**Background**

A drive-parts brand sells to small builders of robot arms, mostly from its online catalogue. It needs a hat-type harmonic (strain wave) gear reducer with its own output bearing, for use inside a robot joint. The customer supplies the motor and the two flanges. Each reducer travels alone by parcel. The brand expects most returns to be for lost motion, leaks and rust.

**Goals**

- Ratio 80:1 in one stage, with the fixed side held.
- Output torque 63 N m at 2,000 rpm input, 137 N m at peak.
- The output bearing carries a 258 N m tilting moment together with 3,000 N radial load.
- Driven at rated load by a 400 W servo motor that gives 1.27 N m continuously.
- Lost motion no more than 30 arcseconds.
- Works cost no more than 130 euros.

**Constraints**

- 6,000 units a year.
- Overall length at most 45 mm, mass at most 1.5 kg.
- Output side: 110 mm h7 outside pilot and twelve through-holes for M4 on a 102 mm circle.
- Fixed side: 85 mm h7 pilot and sixteen M4 screws on a 77 mm circle.
- Input: 14 mm shaft with a 5 mm DIN 6885 key, and four M3 threads on a 28 mm circle for the customer's fittings.
- Runs indoors, greased, in any attitude. The customer's flanges close both ends; the reducer must seal between its own fixed and turning sides.
- It arrives as one assembled unit. Nothing may come loose or rust on the way.
- The maker is a small gear and bearing works. Once it has hardened a piece it can cut it only by grinding, and its grinders take round and flat work only.

**Design reasoning**

**What fits between two bolt circles**

At 2,000 rpm the output turns at 25 rpm. Rated torque asks the motor for 63 / 80 = 0.79 N m before losses. The motor gives 1.27 N m, so 62 % efficiency is enough, but drag has to stay low. The peak needs 137 / 80 = 1.7 N m before losses, which the motor must find in its short-time torque.

The customer's holes divide the section for me. The 4.5 mm holes on 77 mm leave 72.5 mm inside them for the gear. Those on 102 mm leave 97.5 mm for the outer half of the bearing.

One stage at 80:1 means an oval cam that presses a thin toothed barrel, the flexspline, into a rigid ring with two more teeth: 160 and 162. Module 0.4 mm puts the pitch circle at 64 mm. Module 0.5 would put it at 80 mm, across the screws. Module 0.3 would shrink it to 48 mm, and for the same wall the shear in the barrel would rise by (64/48)², or 1.8 times.

The hat's brim points outward, so it bolts straight to the outer bearing ring on the 102 mm circle, and the bearing wraps round the barrel.

**One row of rollers, and how to get them in**

Two 85 x 110 x 13 mm ball bearings would take the tilting moment. With a seal they need 30.7 mm of width where I have 18.5 mm, so the unit would grow to 52 mm and gain about half a kilogram. Both limits would be broken, and the customer's bolts would run through the races. One row of crossed rollers takes load in every direction, so I use 38 rollers of 6 mm on an 86 mm circle.

The equivalent load is 3,000 + 2 x 258 / 0.086 = 9,000 N. I estimate the static rating at 22 kN, set by the soft steel under the hardened raceway, so the rings' raceways are induction hardened 1.4 mm deep before grinding. The worst roller sees about 890 N from the moment and 450 N from the radial load, 1,340 N in all.

A ring split in two would let the rollers in, but then preload would depend on how the customer tightens his bolts. I keep both rings whole and set 0.004 mm of preload by the grade of roller. The rollers enter through a 13 mm slot in the rear lip of the inner ring, and a plug closes it. A hole through the outer ring would break the 110 mm pilot and open another leak. Only every second roller bears on the rear flank, and these touch it 13.5 mm apart, so a plug for a 13 mm slot carries practically one roller at a time. Two 2 mm dowels locate the plug, one M3 screw holds it, and the raceway is ground with it fitted. The screw's head lies flush and leaves 1.2 mm of steel to the raceway, of which 0.7 mm is hardened before grinding, and 0.6 mm to the bore, where no roller presses.

**A wall that must bend and still carry torque**

The barrel wall is 0.3 mm and the diaphragm 0.25 mm. At peak the diaphragm, where it leaves the knee at 32.3 mm radius, sees 137,000 / (2π x 32.3² x 0.25) = 84 MPa in shear. A wall twice as thick would halve that but double the bending stress from the wave, which comes back twice in every turn of the cam. I estimate 250 MPa of bending at the knee, about half the fatigue limit, and this has to be proved by running.

The flexspline is 42CrMo4. It weighs about a tenth of a kilogram, while a solid bar of its outline holds 304 cm³, so it starts as a forged hat. It is turned with thick walls that stand up to the hob, toothed, quenched and tempered to 38 HRC, ground thin, then tumbled. Hobbing comes first because hardened work can be cut only by grinding.

The ring gear, or circular spline, is plain enough to turn from 42CrMo4 tube bought already toughened. Its teeth are broached and never see a furnace afterwards. At 6,000 a year the broach pays.

**The oval, and the 30 arcseconds**

The cam lifts the teeth 0.38 mm over the balls. Its outline is four quarter arcs whose total length equals the circle's, so the inner race bends without stretching. The thin bearing between cam and barrel is a catalogue unit, 45.21 x 61.34 x 9 mm with 23 balls; making such races here would not fit the cost. It is sold with 0.02 mm of play. A 0.01 mm press on the cam and another in the barrel use that up at the lobes.

A sliding coupling in the cam would forgive a shaft that runs out, but it adds pieces to make and fit, plus play. The cost aim decides for a one-piece C45 cam on the customer's key. His shaft must therefore run true, and his motor bearings take the cam's thrust. The oval cannot be ground here, so it is finish milled in the same holding as the bore, which keeps the two on one centre.

Lost motion also depends on centring. The circular spline's spigot and the flexspline's register each have 0.01 mm of play in their bearing rings, and splines and cams are paired by size.

**Keeping the grease in**

The lip seal sits between the two bearing rings. There it runs at 25 rpm, and its drag reaches the motor divided by 80. An ordinary 85 mm shaft seal reaches 110 mm, the outside of the whole unit, so I buy a slim 85 x 94 x 4.5 mm one in FKM. Two O-rings of 1 mm cord, squeezed by a fifth, close the joints under the brim and under the circular spline. There are no cables, and the motor shaft fills the bore.

**Rings, spacers and assembly**

Both bearing rings are 100Cr6. Cut from bar, about two thirds of each would become chips, so they start as forgings. The 38 spacers are moulded in PA6: 228,000 a year is no job for cutting.

Assembly starts with the inner ring laid in the outer ring and the dowels pressed in. Rollers and spacers go in through the slot, each roller crossed to the last; then come plug, screw and grease. The seal goes in from the front, followed by the circular spline with its O-ring and four M3 screws. The flexspline enters from the rear with its mouth squeezed oval, and four more M3 screws hold its brim. The cam, already in its bearing, goes in last from the front, turned slowly. These eight M3 screws only hold the unit together until the customer's M4 screws carry the load. For service the cam and its bearing draw out forwards. A plug and its inner ring stay a pair for life.

**Check against the brief**

- Ratio: met, 160 / 2 = 80, with the output turning against the input.
- Torque: met in the diaphragm, √(250² + 3 x 84²) = 290 MPa at peak against about 1,000 MPa yield. Fatigue life is to be tested.
- Tilt and radial load: to be tested. The rings' raceways have about 2.4 times the load in hand by estimate. The plug is the weak spot. Its worst roller pushes rearward with 950 N, 10 mm from the edge it tips on, and the screw sits 3.6 mm from that edge. The screw needs 950 x 10 / 3.6 = 2,600 N to keep the seat shut, and 2.1 N m of tightening gives about 3,500 N. That is 3,500 / 5.03 = 696 MPa, about 900 MPa with the twist, below the 1,080 MPa yield. An M2.5 screw in its place would give about 2,400 N, and the seat could open under both loads at once. Tightening scatters by a quarter, though, which can leave 2,600 N and no margin, so it needs control by angle or a second screw. The plug's thinner hardened skin has yet to be worked out. The bearing must carry both loads at once on test.
- Motor: 0.79 N m plus losses against 1.27 N m. Efficiency is to be tested.
- Lost motion: not shown. The teeth alone take about 25 of the 30 arcseconds by estimate, so the barrel's wind-up has to be worked out and the tooth gap set to suit, then tested.
- Length: met, 40 mm from the rear screw heads to the cam's hub, against 45 mm.
- Mass: about 1.2 kg by the drawn volumes against 1.5 kg, to be confirmed on the scales.
- Bolt circles, pilots and shaft: met, with circles of 102, 77 and 28 mm, h7 pilots of 110 and 85 mm and a 14 mm H7 bore. The customer's rear flange needs pockets for four screw heads.
- Sealing and parcel: to be tested. Screws go in with threadlocker, and bare steel ships under oil. Only a 0.01 mm press keeps the cam in until the shaft is fitted, so its grip has to be worked out or a transport cap added.
- Cost: not costed. It must be, against 130 euros, before release. The forged blanks, the bought thin bearing and the one-piece cam serve it.

One hazard stays open until the customer answers: the gear can be driven backward, so a loaded arm needs a brake on its motor.

design.py (build123d, millimetres) builds the pieces and their assembly, and ends with product, the parts list, where each made piece names the folder of its shop programs.

FILE: design.py
"""Hat-type strain wave reducer, size 25, ratio 80, with its cross roller output bearing.

Every ring is built about its own z axis, with +z to the front. Heights named _Z count from the rear face of the brim, but LIP_Z from the open side of the oil seal.
"""

from math import acos, atan, cos, degrees, pi, radians, sin, sqrt, tan

from build123d import *


# Whole unit
OUTSIDE_D = 110  # pilot, h7
EDGE = 0.5  # lead-in chamfer
SMALL_EDGE = 0.3
FINE_EDGE = 0.2  # also at the mouths of holes
PITCH = {2.5: 0.45, 3: 0.5, 4: 0.7}  # ISO metric coarse
BOLT_D = 4
M4_CLEAR = 4.5  # ISO 273 medium
M3_CLEAR = 3.4
BOLT_CIRCLE_D = 102  # the user's twelve M4 bolts, size 25 pattern
BOLTS = 12
SPLINE_CIRCLE_D = 77  # the user's sixteen M4 bolts, size 25 pattern
SPLINE_BOLTS = 16
SCREWS = 4  # on each side, midway between two bolts
SCREW_D = 3
SCREW_TAP_DEPTH = 6.5
SCREW_DRILL_DEPTH = 8
FRONT_SCREW_LENGTH = 12
REAR_SCREW_LENGTH = 8

# Angles at rest, seen from the front
BRIM_CLOCK = 88.5  # first rear screw
SPLINE_CLOCK = 80  # first front screw
CAM_CLOCK = -71  # keyway
FIRST_BALL = 46  # from the keyway

# Gearing
MODULE = 0.4
FLEX_TEETH = 160
RING_TEETH = 162
PRESSURE_ANGLE = 20
FLEX_ROOT_D = 62.5
FLEX_TIP_D = 64
ROOT_ROUND = 0.14  # height of the rounded root that the hob's tip leaves
SHIFT = (FLEX_ROOT_D / MODULE - FLEX_TEETH + 2.5) / 2
RING_TIP_D = 63.7
RING_ROOT_D = 65.1
RING_GAP = 0.833  # between two flanks at the tip circle; leaves 25 arcseconds of backlash over the balls, with splines and cam paired by size
RING_EASE = 0.04  # off each flank at the tip, so that the teeth enter without a knock
RING_EASE_HEIGHT = 0.2
WAVE = 0.38  # the lobes lift the teeth by this over the balls; the barrel flares, so it is 0.46 at the mouth and 0.30 at the ring's rear face
RATIO = FLEX_TEETH / (FLEX_TEETH - RING_TEETH)  # -80 with the circular spline held; 81 with the brim held
RATED_TORQUE = 63  # N m at 2000 rpm of the cam
PEAK_TORQUE = 137
RADIAL_LOAD = 3000  # N on the output bearing
TILT_MOMENT = 258  # N m on the output bearing
MOTOR_TORQUE = 1.27  # of the user's 400 W servo motor, whose shaft is 14 mm

# Flexspline: the wave generator springs it oval, but it is drawn round as it leaves the machines
FLEX_LENGTH = 32
BARREL_WALL = 0.3
BARREL_PRESS = 0.01  # on diameter, tight on the outer race
MOUTH_LEAD = (0.15, 0.5)  # lead-in for the wave generator, on the radius and along the axis
TOOTH_WIDTH = 13
TOOTH_RAMP = 2
FLANK_RELIEF = 0.09  # the gaps run deeper toward the mouth by as much as the barrel flares, so that the teeth bear over the balls
FLANK_RELIEF_LENGTH = 6
TIP_RELIEF = 0.3  # the tips taper toward the rear, where the wave is too low to lift them past the ring's tips
TIP_RELIEF_LENGTH = 8
RIM_BORE = 88
RIM_THICK = 2.5
DIAPHRAGM_THICK = 0.25  # the wave bends the knee to 250 MPa, about half its fatigue limit
KNEE_R = 1.3  # barrel to diaphragm, outside
RIM_FILLET = 0.8
REGISTER_D = 91  # centres the brim in the outer ring
REGISTER_HEIGHT = 0.8
FLEX_HRC = 38  # quenched and tempered
PILOT_PLAY = 0.01  # on diameter, off the male part; both parts are ground and paired by size

# Cross roller bearing
OUTER_WIDTH = 18.5
OUTER_BORE = 87
RECESS_DEPTH = 1.3  # takes the register
INNER_D = 85
INNER_BORE = 66
INNER_Z = 4.5
ROLLER_CIRCLE_D = 86
ROLLER_Z = 10
ROLLERS = 38
ROLLER_D = 6
ROLLER_LENGTH = 5.8
ROLLER_CORNER = 0.3
ROLLER_PRELOAD = 0.004  # the rollers are this much tight between their flanks, set by the grade of roller
GROOVE_DEPTH = (ROLLER_D - ROLLER_PRELOAD) / sqrt(2)  # roller circle to the apex of each 90 degree groove
RELIEF_WIDTH = 1.1  # run-out for the grinding wheel at the apex
RACEWAY_SKIN = 1.4  # induction hardened so deep before grinding, to keep the rollers' load off the soft core
SPACER_SIDE = 5
SPACER_LENGTH = 3
SPACER_SEAT_D = 6.2
SPACER_WEB = 1.05  # leaves 1 mm of play round the whole track, half of it for the nylon to swell and warm

# Loading plug, in a slot across the rear lip of the inner ring; two dowels locate it, and the raceway is ground with it fitted
PLUG_WIDTH = 13  # of the slot; less than two places on the track, so that only one roller at a time bears on the plug
PLUG_SKIN = 0.7  # hardened depth of its flank before grinding
PLUG_PLAY = 0.1  # off the plug
PLUG_R = 36.6  # to its screw; the sink leaves 0.6 mm of steel to the bore and 1.2 mm to the raceway
PLUG_ANGLE = 45
PLUG_SCREW_D = 3  # keeps the seat shut under tilt and radial load together
PLUG_SCREW_LENGTH = 10  # tightened to 2.1 N m
PLUG_CLEAR = 3.2
PLUG_SINK_D = 6
PLUG_SINK_DEPTH = 3  # the head lies flush
PLUG_CLEAR_DEPTH = 3  # the ring's thread starts so far down, which gives the screw length to stretch as the rollers pass
PLUG_TAP_DEPTH = 8.2
PLUG_DRILL_DEPTH = 9.5
PIN_D = 2  # the size of the ring's reamed holes
PIN_LENGTH = 6
PIN_R = INNER_BORE / 2 + 1.5 * PIN_D  # about the middle of the land between bore and groove
PIN_ANGLE = 7.5  # to each side of the screw; the rollers go in between the two
PIN_PRESS = 0.01  # the dowels are ground to p6, so they are this much tight in the ring
PIN_PLAY = 0.005  # a push fit in the plug's reamed holes
PIN_DEPTH = 3.2  # reamed in ring and plug; both holes are blind, so no dowel can creep out to the diaphragm
PIN_DRILL_D = 1.8
PIN_DRILL_DEPTH = 3.8
FEED_SLIDE = 4.3  # a roller slides so far inward, and as far to the rear, along the front flank to clear the outer ring and its spacers

# Seals
SEAL_D = 94  # the slim section that is sold for reducers, not one of DIN 3760
SEAL_WIDTH = 4.5
SEAL_SINK = 0.2
SEAT_FILLET = 0.5
SEAL_PRESS = 0.2  # on diameter
SEAL_WALL = 1.3
SEAL_SKIN = 0.5  # rubber over the case
CASE_THICK = 0.4
LIP_Z = 1.1
LIP_PRESS = 0.2
SPRING_CIRCLE_D = 88  # garter spring behind the lip
SPRING_D = 1.2
SEAL_MARKS = 24
MARK_CIRCLE_D = 90.4
MARK_SIZE = (1.4, 1.2, 0.2)
MARK_ANGLE = 9
CORD = 1  # O-rings
CORD_GROOVE_WIDTH = 1.5
CORD_GROOVE_DEPTH = 0.8  # squeezes the cord by a fifth
BRIM_RING_BORE = 93
SPLINE_RING_BORE = 68

# Circular spline
SPLINE_D = 85  # pilot, h7
SPLINE_WIDTH = 10
SPIGOT_D = 67  # centres it in the inner ring
SPIGOT_LENGTH = 2
SPIGOT_SEAT_DEPTH = 4
SPIGOT_BORE = 65.2  # clears the broach
BLANK_BORE = 63.5  # before the teeth are broached
SINK_D = 6.4
SINK_DEPTH = 3.3
M4_TAP_DEPTH = 6.5
M4_DRILL_DEPTH = 8.2

# Flexible bearing, a bought unit. Its inner race keeps the cam's oval and is drawn so. Balls and outer race ride the wave with the barrel,
# and are drawn round with it: the lobes stand into the balls by as much as they press them out
RACE_BORE = 45.21  # 3E809KAT2
RACE_D = 61.34
RACE_WIDTH = 9
RACE_Z = 22.5
BALLS = 23
BALL_D = 5.556  # 7/32 inch
RACE_PLAY = 0.02  # on diameter, as sold; it takes up the fits of cam and barrel, so that the balls bear only at the lobes
TRACK_R = 3
TRACK_DEPTH = 0.3
CAGE_D = 56.8
CAGE_BORE = 50.1
CAGE_FRONT = 4.7  # from the ball centres
CAGE_FINGER = 2.6  # from the ball centres
CAGE_POCKET_D = 6.1  # play for the oval path of the balls
CAGE_MOUTH_D = 5.1  # snaps over a ball

# Cam
CAM_Z = 24
CAM_LENGTH = 13
CAM_PRESS = 0.01  # on diameter, tight in the inner race
CAM_SHOULDER_D = 47.6
FLANGE_D = 53
FLANGE_Z = 32
FLANGE_THICK = 1
HUB_D = 23
SHAFT_BORE = 14  # H7, for a 14 mm motor shaft
KEY_WIDTH = 5  # DIN 6885 key, 5 x 5
KEY_DEPTH = 2.3
CAM_CIRCLE_D = 28
CAM_HOLES = 4
CAM_HOLE_ANGLE = 55  # from the keyway

# Sizes that follow
DIAPHRAGM_FRONT = RIM_THICK + REGISTER_HEIGHT
DIAPHRAGM_Z = DIAPHRAGM_FRONT - DIAPHRAGM_THICK
FLEX_BORE = RACE_D - BARREL_PRESS
BAND_Z = FLEX_LENGTH - TOOTH_WIDTH
RELIEF_Z = FLEX_LENGTH - FLANK_RELIEF_LENGTH
SPLINE_Z = FLEX_LENGTH - SPLINE_WIDTH
INNER_WIDTH = SPLINE_Z - INNER_Z
PLUG_HEIGHT = ROLLER_Z - INNER_Z
PLUG_PIN_BORE = PIN_D + PIN_PRESS + PIN_PLAY
SEAL_SEAT_DEPTH = SEAL_WIDTH + SEAL_SINK
BALL_CIRCLE_D = (RACE_BORE + RACE_D) / 2
BALL_Z = RACE_Z + RACE_WIDTH / 2
TRACK_OFFSET = BALL_D / 2 + RACE_PLAY / 4  # ball circle to the bottom of each groove
INNER_RACE_D = BALL_CIRCLE_D - 2 * (TRACK_OFFSET - TRACK_DEPTH)
OUTER_RACE_BORE = BALL_CIRCLE_D + 2 * (TRACK_OFFSET - TRACK_DEPTH)
CAM_SEAT = RACE_Z + RACE_WIDTH - CAM_Z
CAM_FACE = FLANGE_Z + FLANGE_THICK - CAM_Z
CAM_WAVE = WAVE + (RACE_PLAY - CAM_PRESS - BARREL_PRESS) / 2  # the two fits lift the teeth, and the play lets them down
OVAL_BEND = CAM_WAVE / (sqrt(2) - 1)  # by this the radius is smaller at the lobes and larger between them
OVAL_ARCS = [(0, 45), (45, 135), (135, 225), (225, 315), (315, 360)]
LOBE_CLOCK = CAM_CLOCK + 90
RING_PHASE = LOBE_CLOCK - SPLINE_CLOCK - (LOBE_CLOCK - BRIM_CLOCK) * FLEX_TEETH / RING_TEETH  # tooth meets gap at the lobes
ROLLER_STEP = 360 / ROLLERS
SPACER_LEAN = atan(sin(pi / ROLLERS))  # radians; a spacer lies square to the axes of both its rollers, where these come closest
SPACER_R = ROLLER_CIRCLE_D / 2 * cos(pi / ROLLERS) * cos(SPACER_LEAN) ** 2
BALL_SHARE = BALL_D / BALL_CIRCLE_D
ROLLER_SHARE = ROLLER_D / sqrt(2) / ROLLER_CIRCLE_D
CAGE_RATIO = (1 - BALL_SHARE + (1 + BALL_SHARE) / RATIO) / 2  # turns for one of the cam
BALL_SPIN = (CAGE_RATIO - 1) * (1 / BALL_SHARE - 1)
TRAIN_RATIO = (1 + ROLLER_SHARE) / 2  # turns for one of the outer ring
ROLLER_SPIN = TRAIN_RATIO * (1 - ROLLER_SHARE) * ROLLER_CIRCLE_D / ROLLER_D

UP = (Align.CENTER, Align.CENTER, Align.MIN)
DOWN = (Align.CENTER, Align.CENTER, Align.MAX)


def polar(radius, angle):
    return radius * cos(radians(angle)), radius * sin(radians(angle))


def oval_arc(diameter, angle):
    """Centre and radius of the oval's arc at that angle. The oval is four quarter arcs, as long in all as the circle, with its lobes on the y axis."""
    quarter = round(angle / 90)
    bend = OVAL_BEND * (-1) ** quarter
    return Vector(polar(-bend * sqrt(2), 90 * quarter)), diameter / 2 + bend


def on_oval(diameter, angle):
    """The point at which the oval faces that way."""
    centre, radius = oval_arc(diameter, angle)
    return centre + polar(radius, angle)


def pattern(diameter, count, between=False):
    """Centres on a bolt circle: from 0 degrees, or half a step on."""
    return [polar(diameter / 2, 360 * (k + between / 2) / count) for k in range(count)]


BOLT_HOLES = pattern(BOLT_CIRCLE_D, BOLTS, between=True)
REAR_SCREW_HOLES = pattern(BOLT_CIRCLE_D, SCREWS)
SPLINE_HOLES = pattern(SPLINE_CIRCLE_D, SPLINE_BOLTS, between=True)
FRONT_SCREW_HOLES = pattern(SPLINE_CIRCLE_D, SCREWS)
BALL_PLACES = [polar(BALL_CIRCLE_D / 2, FIRST_BALL + 360 * k / BALLS) for k in range(BALLS)]
RING_PINS = [polar(PIN_R, PLUG_ANGLE + side * PIN_ANGLE) for side in (-1, 1)]
PLUG_PINS = [(x - PLUG_R, y) for x, y in (polar(PIN_R, side * PIN_ANGLE) for side in (-1, 1))]
CAM_THREADS = [polar(CAM_CIRCLE_D / 2, CAM_HOLE_ANGLE + 360 * k / CAM_HOLES) for k in range(CAM_HOLES)]


def section(points, chamfers=(), fillets=()):
    """A half section in (radius, z) to revolve; chamfers and fillets are (corner, size)."""
    with BuildSketch() as flat:
        Polygon(*points, align=None)
        for corner, size in chamfers:
            chamfer(flat.vertices().sort_by_distance(corner)[0], size)
        for corner, size in fillets:
            fillet(flat.vertices().sort_by_distance(corner)[0], size)
    return Plane.XZ * flat.sketch


def vee(z, side):
    """A 90 degree roller groove with its relief: side 1 in the outer ring, -1 in the inner."""
    middle, half = ROLLER_CIRCLE_D / 2, RELIEF_WIDTH / 2
    apex = middle + side * GROOVE_DEPTH
    foot = apex - side * half
    points = [(middle, z - GROOVE_DEPTH), (foot, z - half), (apex, z - half), (apex, z + half), (foot, z + half), (middle, z + GROOVE_DEPTH)]
    return section(points[::side])


def cord_groove(ring_bore, z):
    """An O-ring groove in a rear face at z."""
    inner = (ring_bore + CORD - CORD_GROOVE_WIDTH) / 2
    outer = inner + CORD_GROOVE_WIDTH
    return section([(inner, z), (outer, z), (outer, z + CORD_GROOVE_DEPTH), (inner, z + CORD_GROOVE_DEPTH)])


def tapped(d, thread_depth, drill_depth):
    """A blind tapped hole from z = 0 toward -z, with its chamfer and the point of its drill."""
    core = (d - PITCH[d]) / 2
    tip = drill_depth + core / tan(radians(59))
    outline = section([(0, 0), (0, -tip), (core, -drill_depth), (core, -thread_depth), (d / 2, -thread_depth), (d / 2, -FINE_EDGE), (d / 2 + FINE_EDGE, 0)])
    with BuildPart() as hole:
        revolve(outline, Axis.Z)
    return hole.part


def dowel_hole(d):
    """A blind reamed hole from z = 0 toward -z, with its chamfer and the point of its drill."""
    core, seat = PIN_DRILL_D / 2, d / 2
    tip = PIN_DRILL_DEPTH + core / tan(radians(59))
    outline = section([(0, 0), (0, -tip), (core, -PIN_DRILL_DEPTH), (core, -PIN_DEPTH), (seat, -PIN_DEPTH), (seat, -SMALL_EDGE), (seat + SMALL_EDGE, 0)])
    with BuildPart() as hole:
        revolve(outline, Axis.Z)
    return hole.part


def mouths(part, z, *diameters):
    """The edges at which holes of these diameters open in the face at z."""
    circles = part.edges().filter_by(GeomType.CIRCLE)
    return [edge for edge in circles if abs(edge.arc_center.Z - z) < 0.001 and any(abs(2 * edge.radius - d) < 0.001 for d in diameters)]


def oval(diameter):
    """The line that a circle takes on the cam, from the short axis on +x."""
    with BuildLine() as line:
        for start, end in OVAL_ARCS:
            ThreePointArc(*(on_oval(diameter, angle) for angle in (start, (start + end) / 2, end)))
    return line.wire()


def flex_flank(radius):
    """A point on the involute flank of the flexspline's gap that lies on the x axis."""
    pressure = radians(PRESSURE_ANGLE)
    local = acos(MODULE * FLEX_TEETH / 2 * cos(pressure) / radius)
    half_tooth = (pi / 2 + 2 * SHIFT * tan(pressure)) / FLEX_TEETH + (tan(pressure) - pressure) - (tan(local) - local)
    return polar(radius, degrees(pi / FLEX_TEETH - half_tooth))


def tooth_gap():
    """One gap of the flexspline, on the x axis: straight up to the balls, then deeper toward the mouth."""
    root, top = FLEX_ROOT_D / 2, FLEX_TIP_D / 2 + 2 * FLANK_RELIEF
    flank = [flex_flank(r) for r in (root + ROOT_ROUND, (root + top) / 2, top)]
    with BuildPart() as gap:
        with BuildSketch(Plane.XY.offset(RELIEF_Z)) as shape:
            with BuildLine():
                mirror(ThreePointArc(*flank), Plane.XZ)
                ThreePointArc(flank[0], (root, 0), (flank[0][0], -flank[0][1]))
                Line(flank[2], (flank[2][0], -flank[2][1]))
            make_face()
        slope = Vector(-FLANK_RELIEF, 0, FLANK_RELIEF_LENGTH)
        extrude(shape.sketch, amount=RELIEF_Z - BAND_Z + TOOTH_RAMP, dir=(0, 0, -1))
        extrude(shape.sketch, amount=slope.length + EDGE, dir=slope.normalized())
    return gap.part


def ring_teeth():
    """The outline of the circular spline's inner teeth."""
    tip, root, slope = RING_TIP_D / 2, RING_ROOT_D / 2, tan(radians(PRESSURE_ANGLE))
    flank = [(tip, RING_GAP / 2 + RING_EASE), (tip + RING_EASE_HEIGHT, RING_GAP / 2 - RING_EASE_HEIGHT * slope), (root, RING_GAP / 2 - (root - tip) * slope)]
    corners = [(r, -across) for r, across in flank] + flank[::-1]
    return [polar(r, RING_PHASE + 360 * k / RING_TEETH + degrees(across / r)) for k in range(RING_TEETH) for r, across in corners]


def make_outer_ring():
    outer, width = OUTSIDE_D / 2, OUTER_WIDTH
    bore, seat, recess = OUTER_BORE / 2, SEAL_D / 2, REGISTER_D / 2
    shoulder = width - SEAL_SEAT_DEPTH
    outline = section(
        [(recess, 0), (outer, 0), (outer, width), (seat, width), (seat, shoulder), (bore, shoulder), (bore, RECESS_DEPTH), (recess, RECESS_DEPTH)],
        chamfers=[((outer, 0), EDGE), ((outer, width), EDGE), ((seat, width), EDGE), ((recess, 0), FINE_EDGE), ((bore, shoulder), SMALL_EDGE), ((bore, RECESS_DEPTH), SMALL_EDGE)],
        fillets=[((seat, shoulder), SEAT_FILLET)])
    raceway, groove = vee(ROLLER_Z - RIM_THICK, 1), cord_groove(BRIM_RING_BORE, 0)
    thread = tapped(SCREW_D, SCREW_TAP_DEPTH, SCREW_DRILL_DEPTH)
    with BuildPart() as ring:
        revolve(outline, Axis.Z)
        revolve(raceway, Axis.Z, mode=Mode.SUBTRACT)
        revolve(groove, Axis.Z, mode=Mode.SUBTRACT)
        with Locations(*BOLT_HOLES):
            Hole(M4_CLEAR / 2)
        chamfer(mouths(ring, 0, M4_CLEAR) + mouths(ring, width, M4_CLEAR), FINE_EDGE)
        with Locations(*REAR_SCREW_HOLES):
            add(thread, rotation=(180, 0, 0), mode=Mode.SUBTRACT)
    return ring.part


def make_inner_ring():
    outer, width = INNER_D / 2, INNER_WIDTH
    bore, seat = INNER_BORE / 2, SPIGOT_D / 2
    step = width - SPIGOT_SEAT_DEPTH
    outline = section(
        [(bore, 0), (outer, 0), (outer, width), (seat, width), (seat, step), (bore, step - (seat - bore))],
        chamfers=[((outer, width), EDGE), ((seat, width), SMALL_EDGE), ((outer, 0), SMALL_EDGE), ((bore, 0), SMALL_EDGE)])
    raceway = vee(PLUG_HEIGHT, -1)
    bolt_thread = tapped(BOLT_D, M4_TAP_DEPTH, M4_DRILL_DEPTH)
    screw_thread = tapped(SCREW_D, SCREW_TAP_DEPTH, SCREW_DRILL_DEPTH)
    plug_thread, pin_hole = tapped(PLUG_SCREW_D, PLUG_TAP_DEPTH, PLUG_DRILL_DEPTH), dowel_hole(PIN_D)
    half, mouth = PLUG_WIDTH / 2, PLUG_WIDTH / 2 + SMALL_EDGE
    with BuildPart() as ring:
        revolve(outline, Axis.Z)
        revolve(raceway, Axis.Z, mode=Mode.SUBTRACT)
        with Locations((0, 0, width)):
            with Locations(*SPLINE_HOLES):
                add(bolt_thread, mode=Mode.SUBTRACT)
            with Locations(*FRONT_SCREW_HOLES):
                add(screw_thread, mode=Mode.SUBTRACT)
        # The slot through which the rollers go in
        with BuildSketch(Plane.YZ.rotated((0, 0, PLUG_ANGLE))):
            Polygon((-mouth, 0), (mouth, 0), (half, SMALL_EDGE), (half, PLUG_HEIGHT), (-half, PLUG_HEIGHT), (-half, SMALL_EDGE), align=None)
        extrude(amount=INNER_D, mode=Mode.SUBTRACT)
        with Locations((0, 0, PLUG_HEIGHT)):
            with Locations(polar(PLUG_R, PLUG_ANGLE)):
                add(plug_thread, rotation=(180, 0, 0), mode=Mode.SUBTRACT)
                Cylinder(PLUG_CLEAR / 2, PLUG_CLEAR_DEPTH, align=UP, mode=Mode.SUBTRACT)
            with Locations(*RING_PINS):
                add(pin_hole, rotation=(180, 0, 0), mode=Mode.SUBTRACT)
    return ring.part


def make_loading_plug():
    """A piece of the inner ring's rear lip, with the rear flank of its groove; the origin is on its screw, and +x points away from the ring's centre."""
    centre, width = (-PLUG_R, 0, 0), PLUG_WIDTH - PLUG_PLAY
    raceway, pin_hole = Pos(centre) * vee(PLUG_HEIGHT, -1), dowel_hole(PLUG_PIN_BORE)
    with BuildPart() as plug:
        with BuildSketch():
            Rectangle(2 * PLUG_WIDTH, width)
            with Locations(centre):
                Circle(INNER_D / 2, mode=Mode.INTERSECT)
                Circle(INNER_BORE / 2, mode=Mode.SUBTRACT)
        extrude(amount=PLUG_HEIGHT)
        chamfer(plug.edges().filter_by(Axis.X).group_by(Axis.Z)[-1], SMALL_EDGE)
        revolve(raceway, Axis(centre, (0, 0, 1)), mode=Mode.SUBTRACT)
        with Locations(Location((0, 0, 0), (180, 0, 0))):
            CounterBoreHole(PLUG_CLEAR / 2, PLUG_SINK_D / 2, PLUG_SINK_DEPTH)
        with Locations((0, 0, PLUG_HEIGHT)):
            with Locations(*PLUG_PINS):
                add(pin_hole, mode=Mode.SUBTRACT)
    return plug.part


def make_plug_pin():
    """Bought: a hardened dowel, at its p6 size."""
    with BuildPart() as pin:
        Cylinder((PIN_D + PIN_PRESS) / 2, PIN_LENGTH, align=UP)
        chamfer(pin.edges().filter_by(GeomType.CIRCLE), PIN_D / 10)
    return pin.part


def make_roller():
    with BuildPart() as roller:
        Cylinder(ROLLER_D / 2, ROLLER_LENGTH)
        chamfer(roller.edges().filter_by(GeomType.CIRCLE), ROLLER_CORNER)
    return roller.part


def make_spacer():
    """z runs along the track; its two seats cross as the rollers do."""
    reach = (SPACER_SEAT_D + SPACER_WEB) / 2
    with BuildPart() as spacer:
        with BuildSketch():
            RectangleRounded(SPACER_SIDE, SPACER_SIDE, EDGE)
        extrude(amount=SPACER_LENGTH / 2, both=True)
        with Locations(Location((0, 0, reach), (90, 0, 0)), Location((0, 0, -reach), (0, 90, 0))):
            Cylinder(SPACER_SEAT_D / 2, 2 * SPACER_SIDE, mode=Mode.SUBTRACT)
    return spacer.part


def make_circular_spline():
    """z = 0 is the face that lies on the inner ring."""
    outer, width, spigot = SPLINE_D / 2, SPLINE_WIDTH, (SPIGOT_D - PILOT_PLAY) / 2
    bore, relief = BLANK_BORE / 2, SPIGOT_BORE / 2
    outline = section(
        [(relief, -SPIGOT_LENGTH), (spigot, -SPIGOT_LENGTH), (spigot, 0), (outer, 0), (outer, width), (bore, width), (bore, 0), (relief, bore - relief)],
        chamfers=[((outer, width), SMALL_EDGE), ((outer, 0), SMALL_EDGE), ((spigot, -SPIGOT_LENGTH), SMALL_EDGE), ((bore, width), EDGE)])
    groove = cord_groove(SPLINE_RING_BORE, 0)
    with BuildPart() as spline:
        revolve(outline, Axis.Z)
        revolve(groove, Axis.Z, mode=Mode.SUBTRACT)
        with Locations((0, 0, width)):
            with Locations(*SPLINE_HOLES):
                Hole(M4_CLEAR / 2)
            with Locations(*FRONT_SCREW_HOLES):
                CounterBoreHole(M3_CLEAR / 2, SINK_D / 2, SINK_DEPTH)
        chamfer(mouths(spline, width, M4_CLEAR), FINE_EDGE)
        with BuildSketch():
            Polygon(*ring_teeth(), align=None)
        extrude(amount=width, both=True, mode=Mode.SUBTRACT)
    return spline.part


def make_flexspline():
    outer, rim, register = OUTSIDE_D / 2, RIM_BORE / 2, (REGISTER_D - PILOT_PLAY) / 2
    bore, tip = FLEX_BORE / 2, FLEX_TIP_D / 2
    barrel, front = bore + BARREL_WALL, DIAPHRAGM_FRONT
    outline = section(
        [(rim, 0), (outer, 0), (outer, RIM_THICK), (register, RIM_THICK), (register, front), (barrel, front), (barrel, BAND_Z - TOOTH_RAMP),
         (tip - TIP_RELIEF, BAND_Z), (tip, BAND_Z + TIP_RELIEF_LENGTH), (tip, FLEX_LENGTH), (bore + MOUTH_LEAD[0], FLEX_LENGTH), (bore, FLEX_LENGTH - MOUTH_LEAD[1]),
         (bore, DIAPHRAGM_Z), (rim, DIAPHRAGM_Z)],
        chamfers=[((outer, 0), EDGE), ((outer, RIM_THICK), SMALL_EDGE), ((rim, 0), SMALL_EDGE), ((register, front), FINE_EDGE), ((tip, FLEX_LENGTH), FINE_EDGE)],
        fillets=[((barrel, front), KNEE_R), ((bore, DIAPHRAGM_Z), KNEE_R + BARREL_WALL), ((rim, DIAPHRAGM_Z), RIM_FILLET)])
    gap = tooth_gap()
    with BuildPart() as flexspline:
        revolve(outline, Axis.Z)
        with Locations(*BOLT_HOLES):
            Hole(M4_CLEAR / 2)
        with Locations(*REAR_SCREW_HOLES):
            Hole(M3_CLEAR / 2)
        chamfer(mouths(flexspline, 0, M4_CLEAR, M3_CLEAR), FINE_EDGE)
        with PolarLocations(0, FLEX_TEETH, start_angle=180 / FLEX_TEETH):
            add(gap, mode=Mode.SUBTRACT)
    return flexspline.part


def make_cam():
    """The keyway lies on +x, along the short axis of the oval."""
    bore, hub, flange, shoulder = SHAFT_BORE / 2, HUB_D / 2, FLANGE_D / 2, CAM_SHOULDER_D / 2
    back = CAM_FACE - FLANGE_THICK
    outline = section(
        [(0, CAM_SEAT), (shoulder, CAM_SEAT), (shoulder, back), (flange, back), (flange, CAM_FACE), (hub, CAM_FACE), (hub, CAM_LENGTH), (0, CAM_LENGTH)],
        chamfers=[((hub, CAM_LENGTH), EDGE), ((flange, CAM_FACE), SMALL_EDGE), ((flange, back), FINE_EDGE)], fillets=[((hub, CAM_FACE), EDGE)])
    lobes = oval(RACE_BORE + CAM_PRESS)
    with BuildPart() as cam:
        with BuildSketch():
            make_face(lobes.edges())
        extrude(amount=CAM_SEAT)
        chamfer(cam.faces().sort_by(Axis.Z)[0].edges(), EDGE)
        revolve(outline, Axis.Z)
        Hole(bore)
        chamfer(mouths(cam, 0, SHAFT_BORE) + mouths(cam, CAM_LENGTH, SHAFT_BORE), EDGE)
        Box(bore + KEY_DEPTH, KEY_WIDTH, CAM_LENGTH, align=(Align.MIN, Align.CENTER, Align.MIN), mode=Mode.SUBTRACT)
        with Locations(*CAM_THREADS):
            Hole(SCREW_D / 2)
        chamfer(mouths(cam, 0, SCREW_D) + mouths(cam, CAM_FACE, SCREW_D), FINE_EDGE)
    return cam.part


def race_section(bore, outside, side, inward=0):
    """A thin ring with a ball track: side 1 has the track in its bore, -1 outside. z = 0 is the plane of the balls."""
    with BuildSketch(Plane.XZ) as ring:
        with Locations(((bore + outside) / 4 - inward, 0)):
            Rectangle((outside - bore) / 2, RACE_WIDTH)
        chamfer(ring.vertices(), SMALL_EDGE)
        with Locations((BALL_CIRCLE_D / 2 - inward + side * (TRACK_OFFSET - TRACK_R), 0)):
            Circle(TRACK_R, mode=Mode.SUBTRACT)
    return ring.sketch


def make_inner_race():
    outline, path = race_section(RACE_BORE, INNER_RACE_D, -1, CAM_WAVE), oval(BALL_CIRCLE_D)
    with BuildPart() as race:
        sweep(outline, path)
    return race.part


def make_outer_race():
    outline = race_section(OUTER_RACE_BORE, RACE_D, 1)
    with BuildPart() as race:
        revolve(outline, Axis.Z)
    return race.part


def make_ball():
    with BuildPart() as ball:
        Sphere(BALL_D / 2)
    return ball.part


def make_cage():
    """A crown cage; z = 0 is the plane of the balls."""
    outline = section([(CAGE_BORE / 2, -CAGE_FINGER), (CAGE_D / 2, -CAGE_FINGER), (CAGE_D / 2, CAGE_FRONT), (CAGE_BORE / 2, CAGE_FRONT)])
    with BuildPart() as cage:
        revolve(outline, Axis.Z)
        with PolarLocations(BALL_CIRCLE_D / 2, BALLS, start_angle=FIRST_BALL):
            Sphere(CAGE_POCKET_D / 2, rotation=(0, 90, 0), mode=Mode.SUBTRACT)
            Cylinder(CAGE_MOUTH_D / 2, CAGE_FINGER, align=DOWN, mode=Mode.SUBTRACT)
    return cage.part


def case_section():
    """The oil seal's steel case: an angle inside the rubber."""
    outer, inner = SEAL_D / 2 - SEAL_SKIN, SPRING_CIRCLE_D / 2
    front = SEAL_WIDTH - SEAL_SKIN
    return section([(outer - CASE_THICK, SEAL_SKIN), (outer, SEAL_SKIN), (outer, front), (inner, front), (inner, front - CASE_THICK), (outer - CASE_THICK, front - CASE_THICK)])


def make_oil_seal():
    """Bought: the rubber of a lip seal with a dust lip. z = 0 is its open side, toward the rollers."""
    shaft, outer, width = INNER_D / 2, (SEAL_D + SEAL_PRESS) / 2, SEAL_WIDTH
    lip, back, wall, web = shaft - LIP_PRESS, SPRING_CIRCLE_D / 2, outer - SEAL_WALL, width - SEAL_WALL
    outline = section(
        [(wall, 0), (outer, 0), (outer, width), (shaft + 1.5, width), (shaft + 1.2, width - 0.4), (shaft + 0.7, width), (shaft, width), (shaft + 0.6, web),
         (shaft + 0.6, 2 * LIP_Z), (lip, LIP_Z), (shaft + 0.5, 0.2), (back, 0.2), (back, web), (wall, web)],
        chamfers=[((outer, 0), EDGE), ((outer, width), SMALL_EDGE)])
    case = case_section()
    with BuildPart() as seal:
        revolve(outline, Axis.Z)
        revolve(case, Axis.Z, mode=Mode.SUBTRACT)
        with Locations((0, 0, LIP_Z)):
            Torus(SPRING_CIRCLE_D / 2, SPRING_D / 2, mode=Mode.SUBTRACT)
        with Locations((0, 0, width)):
            with PolarLocations(MARK_CIRCLE_D / 2, SEAL_MARKS, start_angle=MARK_ANGLE):
                Box(*MARK_SIZE, align=DOWN, mode=Mode.SUBTRACT)
    return seal.part


def make_seal_case():
    outline = case_section()
    with BuildPart() as case:
        revolve(outline, Axis.Z)
    return case.part


def make_garter_spring():
    with BuildPart() as spring:
        Torus(SPRING_CIRCLE_D / 2, SPRING_D / 2)
    return spring.part


def make_o_ring(bore):
    with BuildPart() as ring:
        Torus((bore + CORD) / 2, CORD / 2)
    return ring.part


def make_cap_screw(d, length):
    """ISO 4762; the origin is under the head."""
    head, socket = {2.5: (4.5, 2), 3: (5.5, 2.5)}[d]
    with BuildPart() as screw:
        Cylinder(head / 2, d, align=UP)
        Cylinder(d / 2, length, align=DOWN)
        chamfer(screw.edges().sort_by(Axis.Z)[-1], d / 10)
        chamfer(screw.edges().sort_by(Axis.Z)[0], d / 10)
        with BuildSketch(Plane.XY.offset(d)):
            RegularPolygon(socket / 2, 6, major_radius=False)
        extrude(amount=-0.55 * d, mode=Mode.SUBTRACT)
    return screw.part


if __name__ == "__main__":
    unit = Location((0, 0, OUTSIDE_D / 2), (90, 0, 0))  # on its rim, the front toward -y
    held, output, wave = (unit * Rot(0, 0, clock) for clock in (SPLINE_CLOCK, BRIM_CLOCK, CAM_CLOCK))
    loading = held * Rot(0, 0, PLUG_ANGLE)
    seal = output * Pos(0, 0, RIM_THICK + OUTER_WIDTH - SEAL_SEAT_DEPTH)
    from_rear = Rot(180, 0, 0)

    def on_track(k, radius=ROLLER_CIRCLE_D / 2, lean=0):
        """Place k on the roller circle, counted from the loading slot; z runs along the track, and each place is crossed to the last."""
        cross = 2 * (int(k) % 2) - 1
        return loading * Rot(0, 0, k * ROLLER_STEP) * Pos(radius, 0, ROLLER_Z) * Rot(-90 - cross * lean, 0, 0) * Rot(0, 0, 45 * cross)

    rollers = {f"Roller-{k + 1}": on_track(k) * Rot(0, 90, 0) for k in range(ROLLERS)}
    balls = {f"Ball-{k + 1}": wave * Pos(x, y, BALL_Z) for k, (x, y) in enumerate(BALL_PLACES)}

    roller, spacer, ball, pin = make_roller(), make_spacer(), make_ball(), make_plug_pin()
    front_screw, rear_screw = make_cap_screw(SCREW_D, FRONT_SCREW_LENGTH), make_cap_screw(SCREW_D, REAR_SCREW_LENGTH)
    assembly = Compound(children=[
        held * Pos(0, 0, SPLINE_Z) * make_circular_spline(),  # Circular spline-1
        held * Pos(0, 0, SPLINE_Z + CORD_GROOVE_DEPTH / 2) * make_o_ring(SPLINE_RING_BORE),  # Spline O-ring-1
        *[held * Pos(x, y, FLEX_LENGTH - SINK_DEPTH) * front_screw for x, y in FRONT_SCREW_HOLES],  # Front screw
        held * Pos(0, 0, INNER_Z) * make_inner_ring(),  # Inner ring-1
        loading * Pos(PLUG_R, 0, INNER_Z) * make_loading_plug(),  # Loading plug-1
        *[held * Pos(x, y, ROLLER_Z + PIN_DEPTH - PIN_LENGTH) * pin for x, y in RING_PINS],  # Plug pin
        loading * Pos(PLUG_R, 0, INNER_Z + PLUG_SINK_DEPTH) * from_rear * make_cap_screw(PLUG_SCREW_D, PLUG_SCREW_LENGTH),  # Plug screw-1
        *[place * roller for place in rollers.values()],  # Roller
        *[on_track(k + 0.5, SPACER_R, degrees(SPACER_LEAN)) * spacer for k in range(ROLLERS)],  # Spacer
        output * Pos(0, 0, RIM_THICK) * make_outer_ring(),  # Outer ring-1
        seal * make_oil_seal(),  # Oil seal-1
        seal * make_seal_case(),  # Seal case-1
        seal * Pos(0, 0, LIP_Z) * make_garter_spring(),  # Seal garter-1
        output * Pos(0, 0, RIM_THICK + CORD_GROOVE_DEPTH / 2) * make_o_ring(BRIM_RING_BORE),  # Brim O-ring-1
        output * make_flexspline(),  # Flexspline-1
        *[output * Pos(x, y, 0) * from_rear * rear_screw for x, y in REAR_SCREW_HOLES],  # Rear screw
        wave * Pos(0, 0, CAM_Z) * make_cam(),  # Cam-1
        wave * Pos(0, 0, BALL_Z) * make_inner_race(),  # Inner race-1
        output * Pos(0, 0, BALL_Z) * make_outer_race(),  # Outer race-1
        wave * Pos(0, 0, BALL_Z) * make_cage(),  # Cage-1
        *[place * ball for place in balls.values()],  # Ball
    ])

    FRONT, REAR = [0, -1, 0], [0, 1, 0]
    CENTRE, WAVE_CENTRE = [0, -ROLLER_Z, OUTSIDE_D / 2], [0, -BALL_Z, OUTSIDE_D / 2]
    FLEXIBLE_BEARING = f"flexible ball bearing {RACE_BORE} x {RACE_D} x {RACE_WIDTH}"
    SHAFT_SEAL = f"rotary shaft seal TC {INNER_D} x {SEAL_D} x {SEAL_WIDTH}, FKM"

    def copies(name, count):
        return [f"{name}-{k + 1}" for k in range(count)]

    def hinge(name, on, at, axis):
        return {"name": name, "type": "hinge", "on": on, "moves": name, "at": list(at), "axis": list(axis)}

    def rolling(follows, drive, ratio, between):
        return {"follows": follows, "drive": drive, "ratio": ratio, "between": between, "friction": True, "planet": True}

    def forward(place):
        """The axis of a roller, taken toward the front."""
        axis = Plane(place).z_dir
        return axis if axis.Y < 0 else -axis

    def feed(k):
        """Place k is filled through the loading slot and pushed round the track, the shorter way."""
        x, z = polar(-FEED_SLIDE, SPLINE_CLOCK + PLUG_ANGLE)
        step = {"put": [f"{'Spacer' if k % 1 else 'Roller'}-{int(k % ROLLERS) + 1}"], "path": [[x, FEED_SLIDE, z], [0, OUTER_WIDTH, 0]]}
        return step | {"turn": {"at": CENTRE, "axis": FRONT, "angle": -k * ROLLER_STEP}} if k else step

    farthest_first = sorted((k / 2 for k in range(1 - ROLLERS, ROLLERS + 1)), key=abs, reverse=True)
    seal_parts = ["Oil seal-1", "Seal case-1", "Seal garter-1"]
    pins = copies("Plug pin", len(RING_PINS))

    # The reducer is sold without motor, brake, encoder or cables, so it has no drives and no electrics.
    # The user's two flanges and their seals close the grease room. The grease in teeth and bearings is left out
    product = {
        "name": "Hat-type strain wave reducer, size 25, ratio 80",
        "yearly": 6000,
        "part_of": "robot joint",
        "stands": False,
        "mounted": ["Circular spline-1"],
        "pieces": {
            "Outer ring": {"folder": "outer_ring", "material": "bearing steel 100Cr6", "finish": "steel"},
            "Inner ring": {"folder": "inner_ring", "material": "bearing steel 100Cr6", "finish": "steel"},
            "Loading plug": {"folder": "loading_plug", "material": "bearing steel 100Cr6", "finish": "steel"},
            "Spacer": {"folder": "spacer", "material": "PA6", "finish": "white plastic"},
            "Circular spline": {"folder": "circular_spline", "material": "alloy steel 42CrMo4", "finish": "blackened steel"},
            "Flexspline": {"folder": "flexspline", "material": "alloy steel 42CrMo4", "finish": "steel", "flexible": True},
            "Cam": {"folder": "cam", "material": "steel C45", "finish": "steel"},
            "Inner race": {"bought": FLEXIBLE_BEARING, "material": "bearing steel 100Cr6", "finish": "steel", "grams": 15},
            "Outer race": {"bought": FLEXIBLE_BEARING, "material": "bearing steel 100Cr6", "finish": "steel", "grams": 19},
            "Cage": {"bought": FLEXIBLE_BEARING, "material": "PA6", "finish": "#a9b890 plastic", "grams": 2},
            "Ball": {"bought": FLEXIBLE_BEARING, "material": "bearing steel 100Cr6", "finish": "chrome", "grams": 0.7},
            "Roller": {"bought": f"cylindrical bearing roller {ROLLER_D} x {ROLLER_LENGTH}, hardened and ground", "material": "bearing steel 100Cr6", "finish": "steel", "grams": 1.3},
            "Oil seal": {"bought": SHAFT_SEAL, "material": "rubber FKM", "finish": "#45281f rubber", "grams": 5},
            "Seal case": {"bought": SHAFT_SEAL, "material": "steel DC01", "finish": "steel", "grams": 6},
            "Seal garter": {"bought": SHAFT_SEAL, "material": "spring steel", "finish": "steel", "grams": 1},
            "Brim O-ring": {"bought": f"ORING {BRIM_RING_BORE}x{CORD}", "material": "rubber NBR"},
            "Spline O-ring": {"bought": f"ORING {SPLINE_RING_BORE}x{CORD}", "material": "rubber NBR"},
            # The screws are of class 12.9 and go in with threadlocker, which is left out
            "Front screw": {"bought": f"ISO4762 M{SCREW_D}x{FRONT_SCREW_LENGTH}", "finish": "blackened steel"},
            "Rear screw": {"bought": f"ISO4762 M{SCREW_D}x{REAR_SCREW_LENGTH}", "finish": "blackened steel"},
            "Plug screw": {"bought": f"ISO4762 M{PLUG_SCREW_D}x{PLUG_SCREW_LENGTH}", "finish": "blackened steel"},
            "Plug pin": {"bought": f"dowel pin {PIN_D} p6 x {PIN_LENGTH}, hardened and ground", "material": "bearing steel 100Cr6", "finish": "steel", "grams": 0.15},
        },
        "bodies": {
            "frame": ["Circular spline-1", "Inner ring-1", "Loading plug-1", "Plug screw-1", *pins, "Spline O-ring-1", *copies("Front screw", SCREWS)],
            "output": ["Outer ring-1", "Flexspline-1", "Outer race-1", "Brim O-ring-1", *seal_parts, *copies("Rear screw", SCREWS)],
            "input": ["Cam-1", "Inner race-1"],
            "ball cage": ["Cage-1"],
            "roller train": copies("Spacer", ROLLERS),
            **{name: [name] for name in (*balls, *rollers)},
        },
        "joins": [
            ["Oil seal-1", "Outer ring-1", "press"],
            ["Inner race-1", "Cam-1", "press"],
            ["Outer race-1", "Flexspline-1", "press"],
            *[[name, "Inner ring-1", "press"] for name in pins],
        ],
        "joints": [
            hinge("input", "frame", WAVE_CENTRE, FRONT) | {"hosted": True},  # the user's motor shaft carries the cam and takes its thrust
            hinge("output", "frame", CENTRE, FRONT),
            hinge("ball cage", "frame", WAVE_CENTRE, FRONT),
            hinge("roller train", "frame", CENTRE, FRONT),
            *[hinge(name, "ball cage", place.position, FRONT) for name, place in balls.items()],
            *[hinge(name, "roller train", place.position, forward(place)) for name, place in rollers.items()],
        ],
        "couples": [
            # Each turn of the cam walks the flexspline two teeth back in the circular spline.
            # The pair named is driven and driver; the cam bends the barrel through the flexible bearing, and the teeth that mate stand still in the circular spline
            {"follows": "output", "drive": "input", "ratio": 1 / RATIO, "between": ["Flexspline-1", "Cam-1"]},
            # Balls and rollers pass on no torque: they only roll, the balls under the barrel's spring and the rollers under their preload
            rolling("ball cage", "input", CAGE_RATIO, ["Ball-1", "Inner race-1"]),
            rolling("roller train", "output", TRAIN_RATIO, ["Roller-1", "Inner ring-1"]),
            *[rolling(name, "input", BALL_SPIN, [name, "Outer race-1"]) for name in balls],
            *[rolling(name, "output", ROLLER_SPIN, [name, "Outer ring-1"]) for name in rollers],
        ],
        "order": [
            {"put": ["Outer ring-1"]},
            {"put": ["Inner ring-1"], "from": FRONT, "travel": 25},
            {"put": pins, "from": REAR, "travel": 14},
            *[feed(k) for k in farthest_first],
            {"put": ["Loading plug-1"], "from": REAR, "travel": 12},
            {"put": ["Plug screw-1"], "from": REAR, "travel": 16},
            {"put": seal_parts, "from": FRONT, "travel": 10},
            {"group": "spline", "steps": [{"put": ["Circular spline-1"]}, {"put": ["Spline O-ring-1"], "from": REAR, "travel": 6}]},
            {"put": ["@spline"], "from": FRONT, "travel": 10},
            {"put": copies("Front screw", SCREWS), "from": FRONT, "travel": 20},
            {"put": ["Brim O-ring-1"], "from": REAR, "travel": 6},
            {"put": ["Flexspline-1"], "from": REAR, "travel": 35},  # its mouth is squeezed oval meanwhile, so that the teeth enter
            {"put": copies("Rear screw", SCREWS), "from": REAR, "travel": 12},
            {"group": "wave generator", "steps": [{"put": ["Inner race-1", "Outer race-1", "Cage-1", *balls]}, {"put": ["Cam-1"], "from": FRONT, "travel": 12}]},
            {"put": ["@wave generator"], "from": FRONT, "travel": 15},  # it is turned slowly as it goes in
        ],
        "carries": [{"on": ["Outer ring-1"], "newtons": RADIAL_LOAD}],
        "show": [{"move": {"input": 360}, "seconds": 1.5}, {"move": {"input": 3600}, "seconds": 4.5, "steady": True}],
        "spec": {
            "size": [OUTSIDE_D, CAM_Z + CAM_LENGTH + SCREW_D, OUTSIDE_D],
            "grams": 1300,
            "mates": [["Outer ring-1", f"PCD {BOLT_CIRCLE_D}"], ["Circular spline-1", f"PCD {SPLINE_CIRCLE_D}"], ["Cam-1", f"PCD {CAM_CIRCLE_D}"]],
            "loads": [
                {"joint": "output", "newton_metres": PEAK_TORQUE},
                # The tilting moment, as one force at the top of the bolt circle
                {"on": "Outer ring-1", "newtons": 2000 * TILT_MOMENT / BOLT_CIRCLE_D, "way": REAR, "at": [0, -RIM_THICK - OUTER_WIDTH, (OUTSIDE_D + BOLT_CIRCLE_D) / 2]},
            ],
            "work": [{"drive": "input", "by": "motor", "out": "output", "travel": 360 / abs(RATIO), "newtons": 1000 * RATED_TORQUE, "rated": 1000 * MOTOR_TORQUE}],
        },
    }
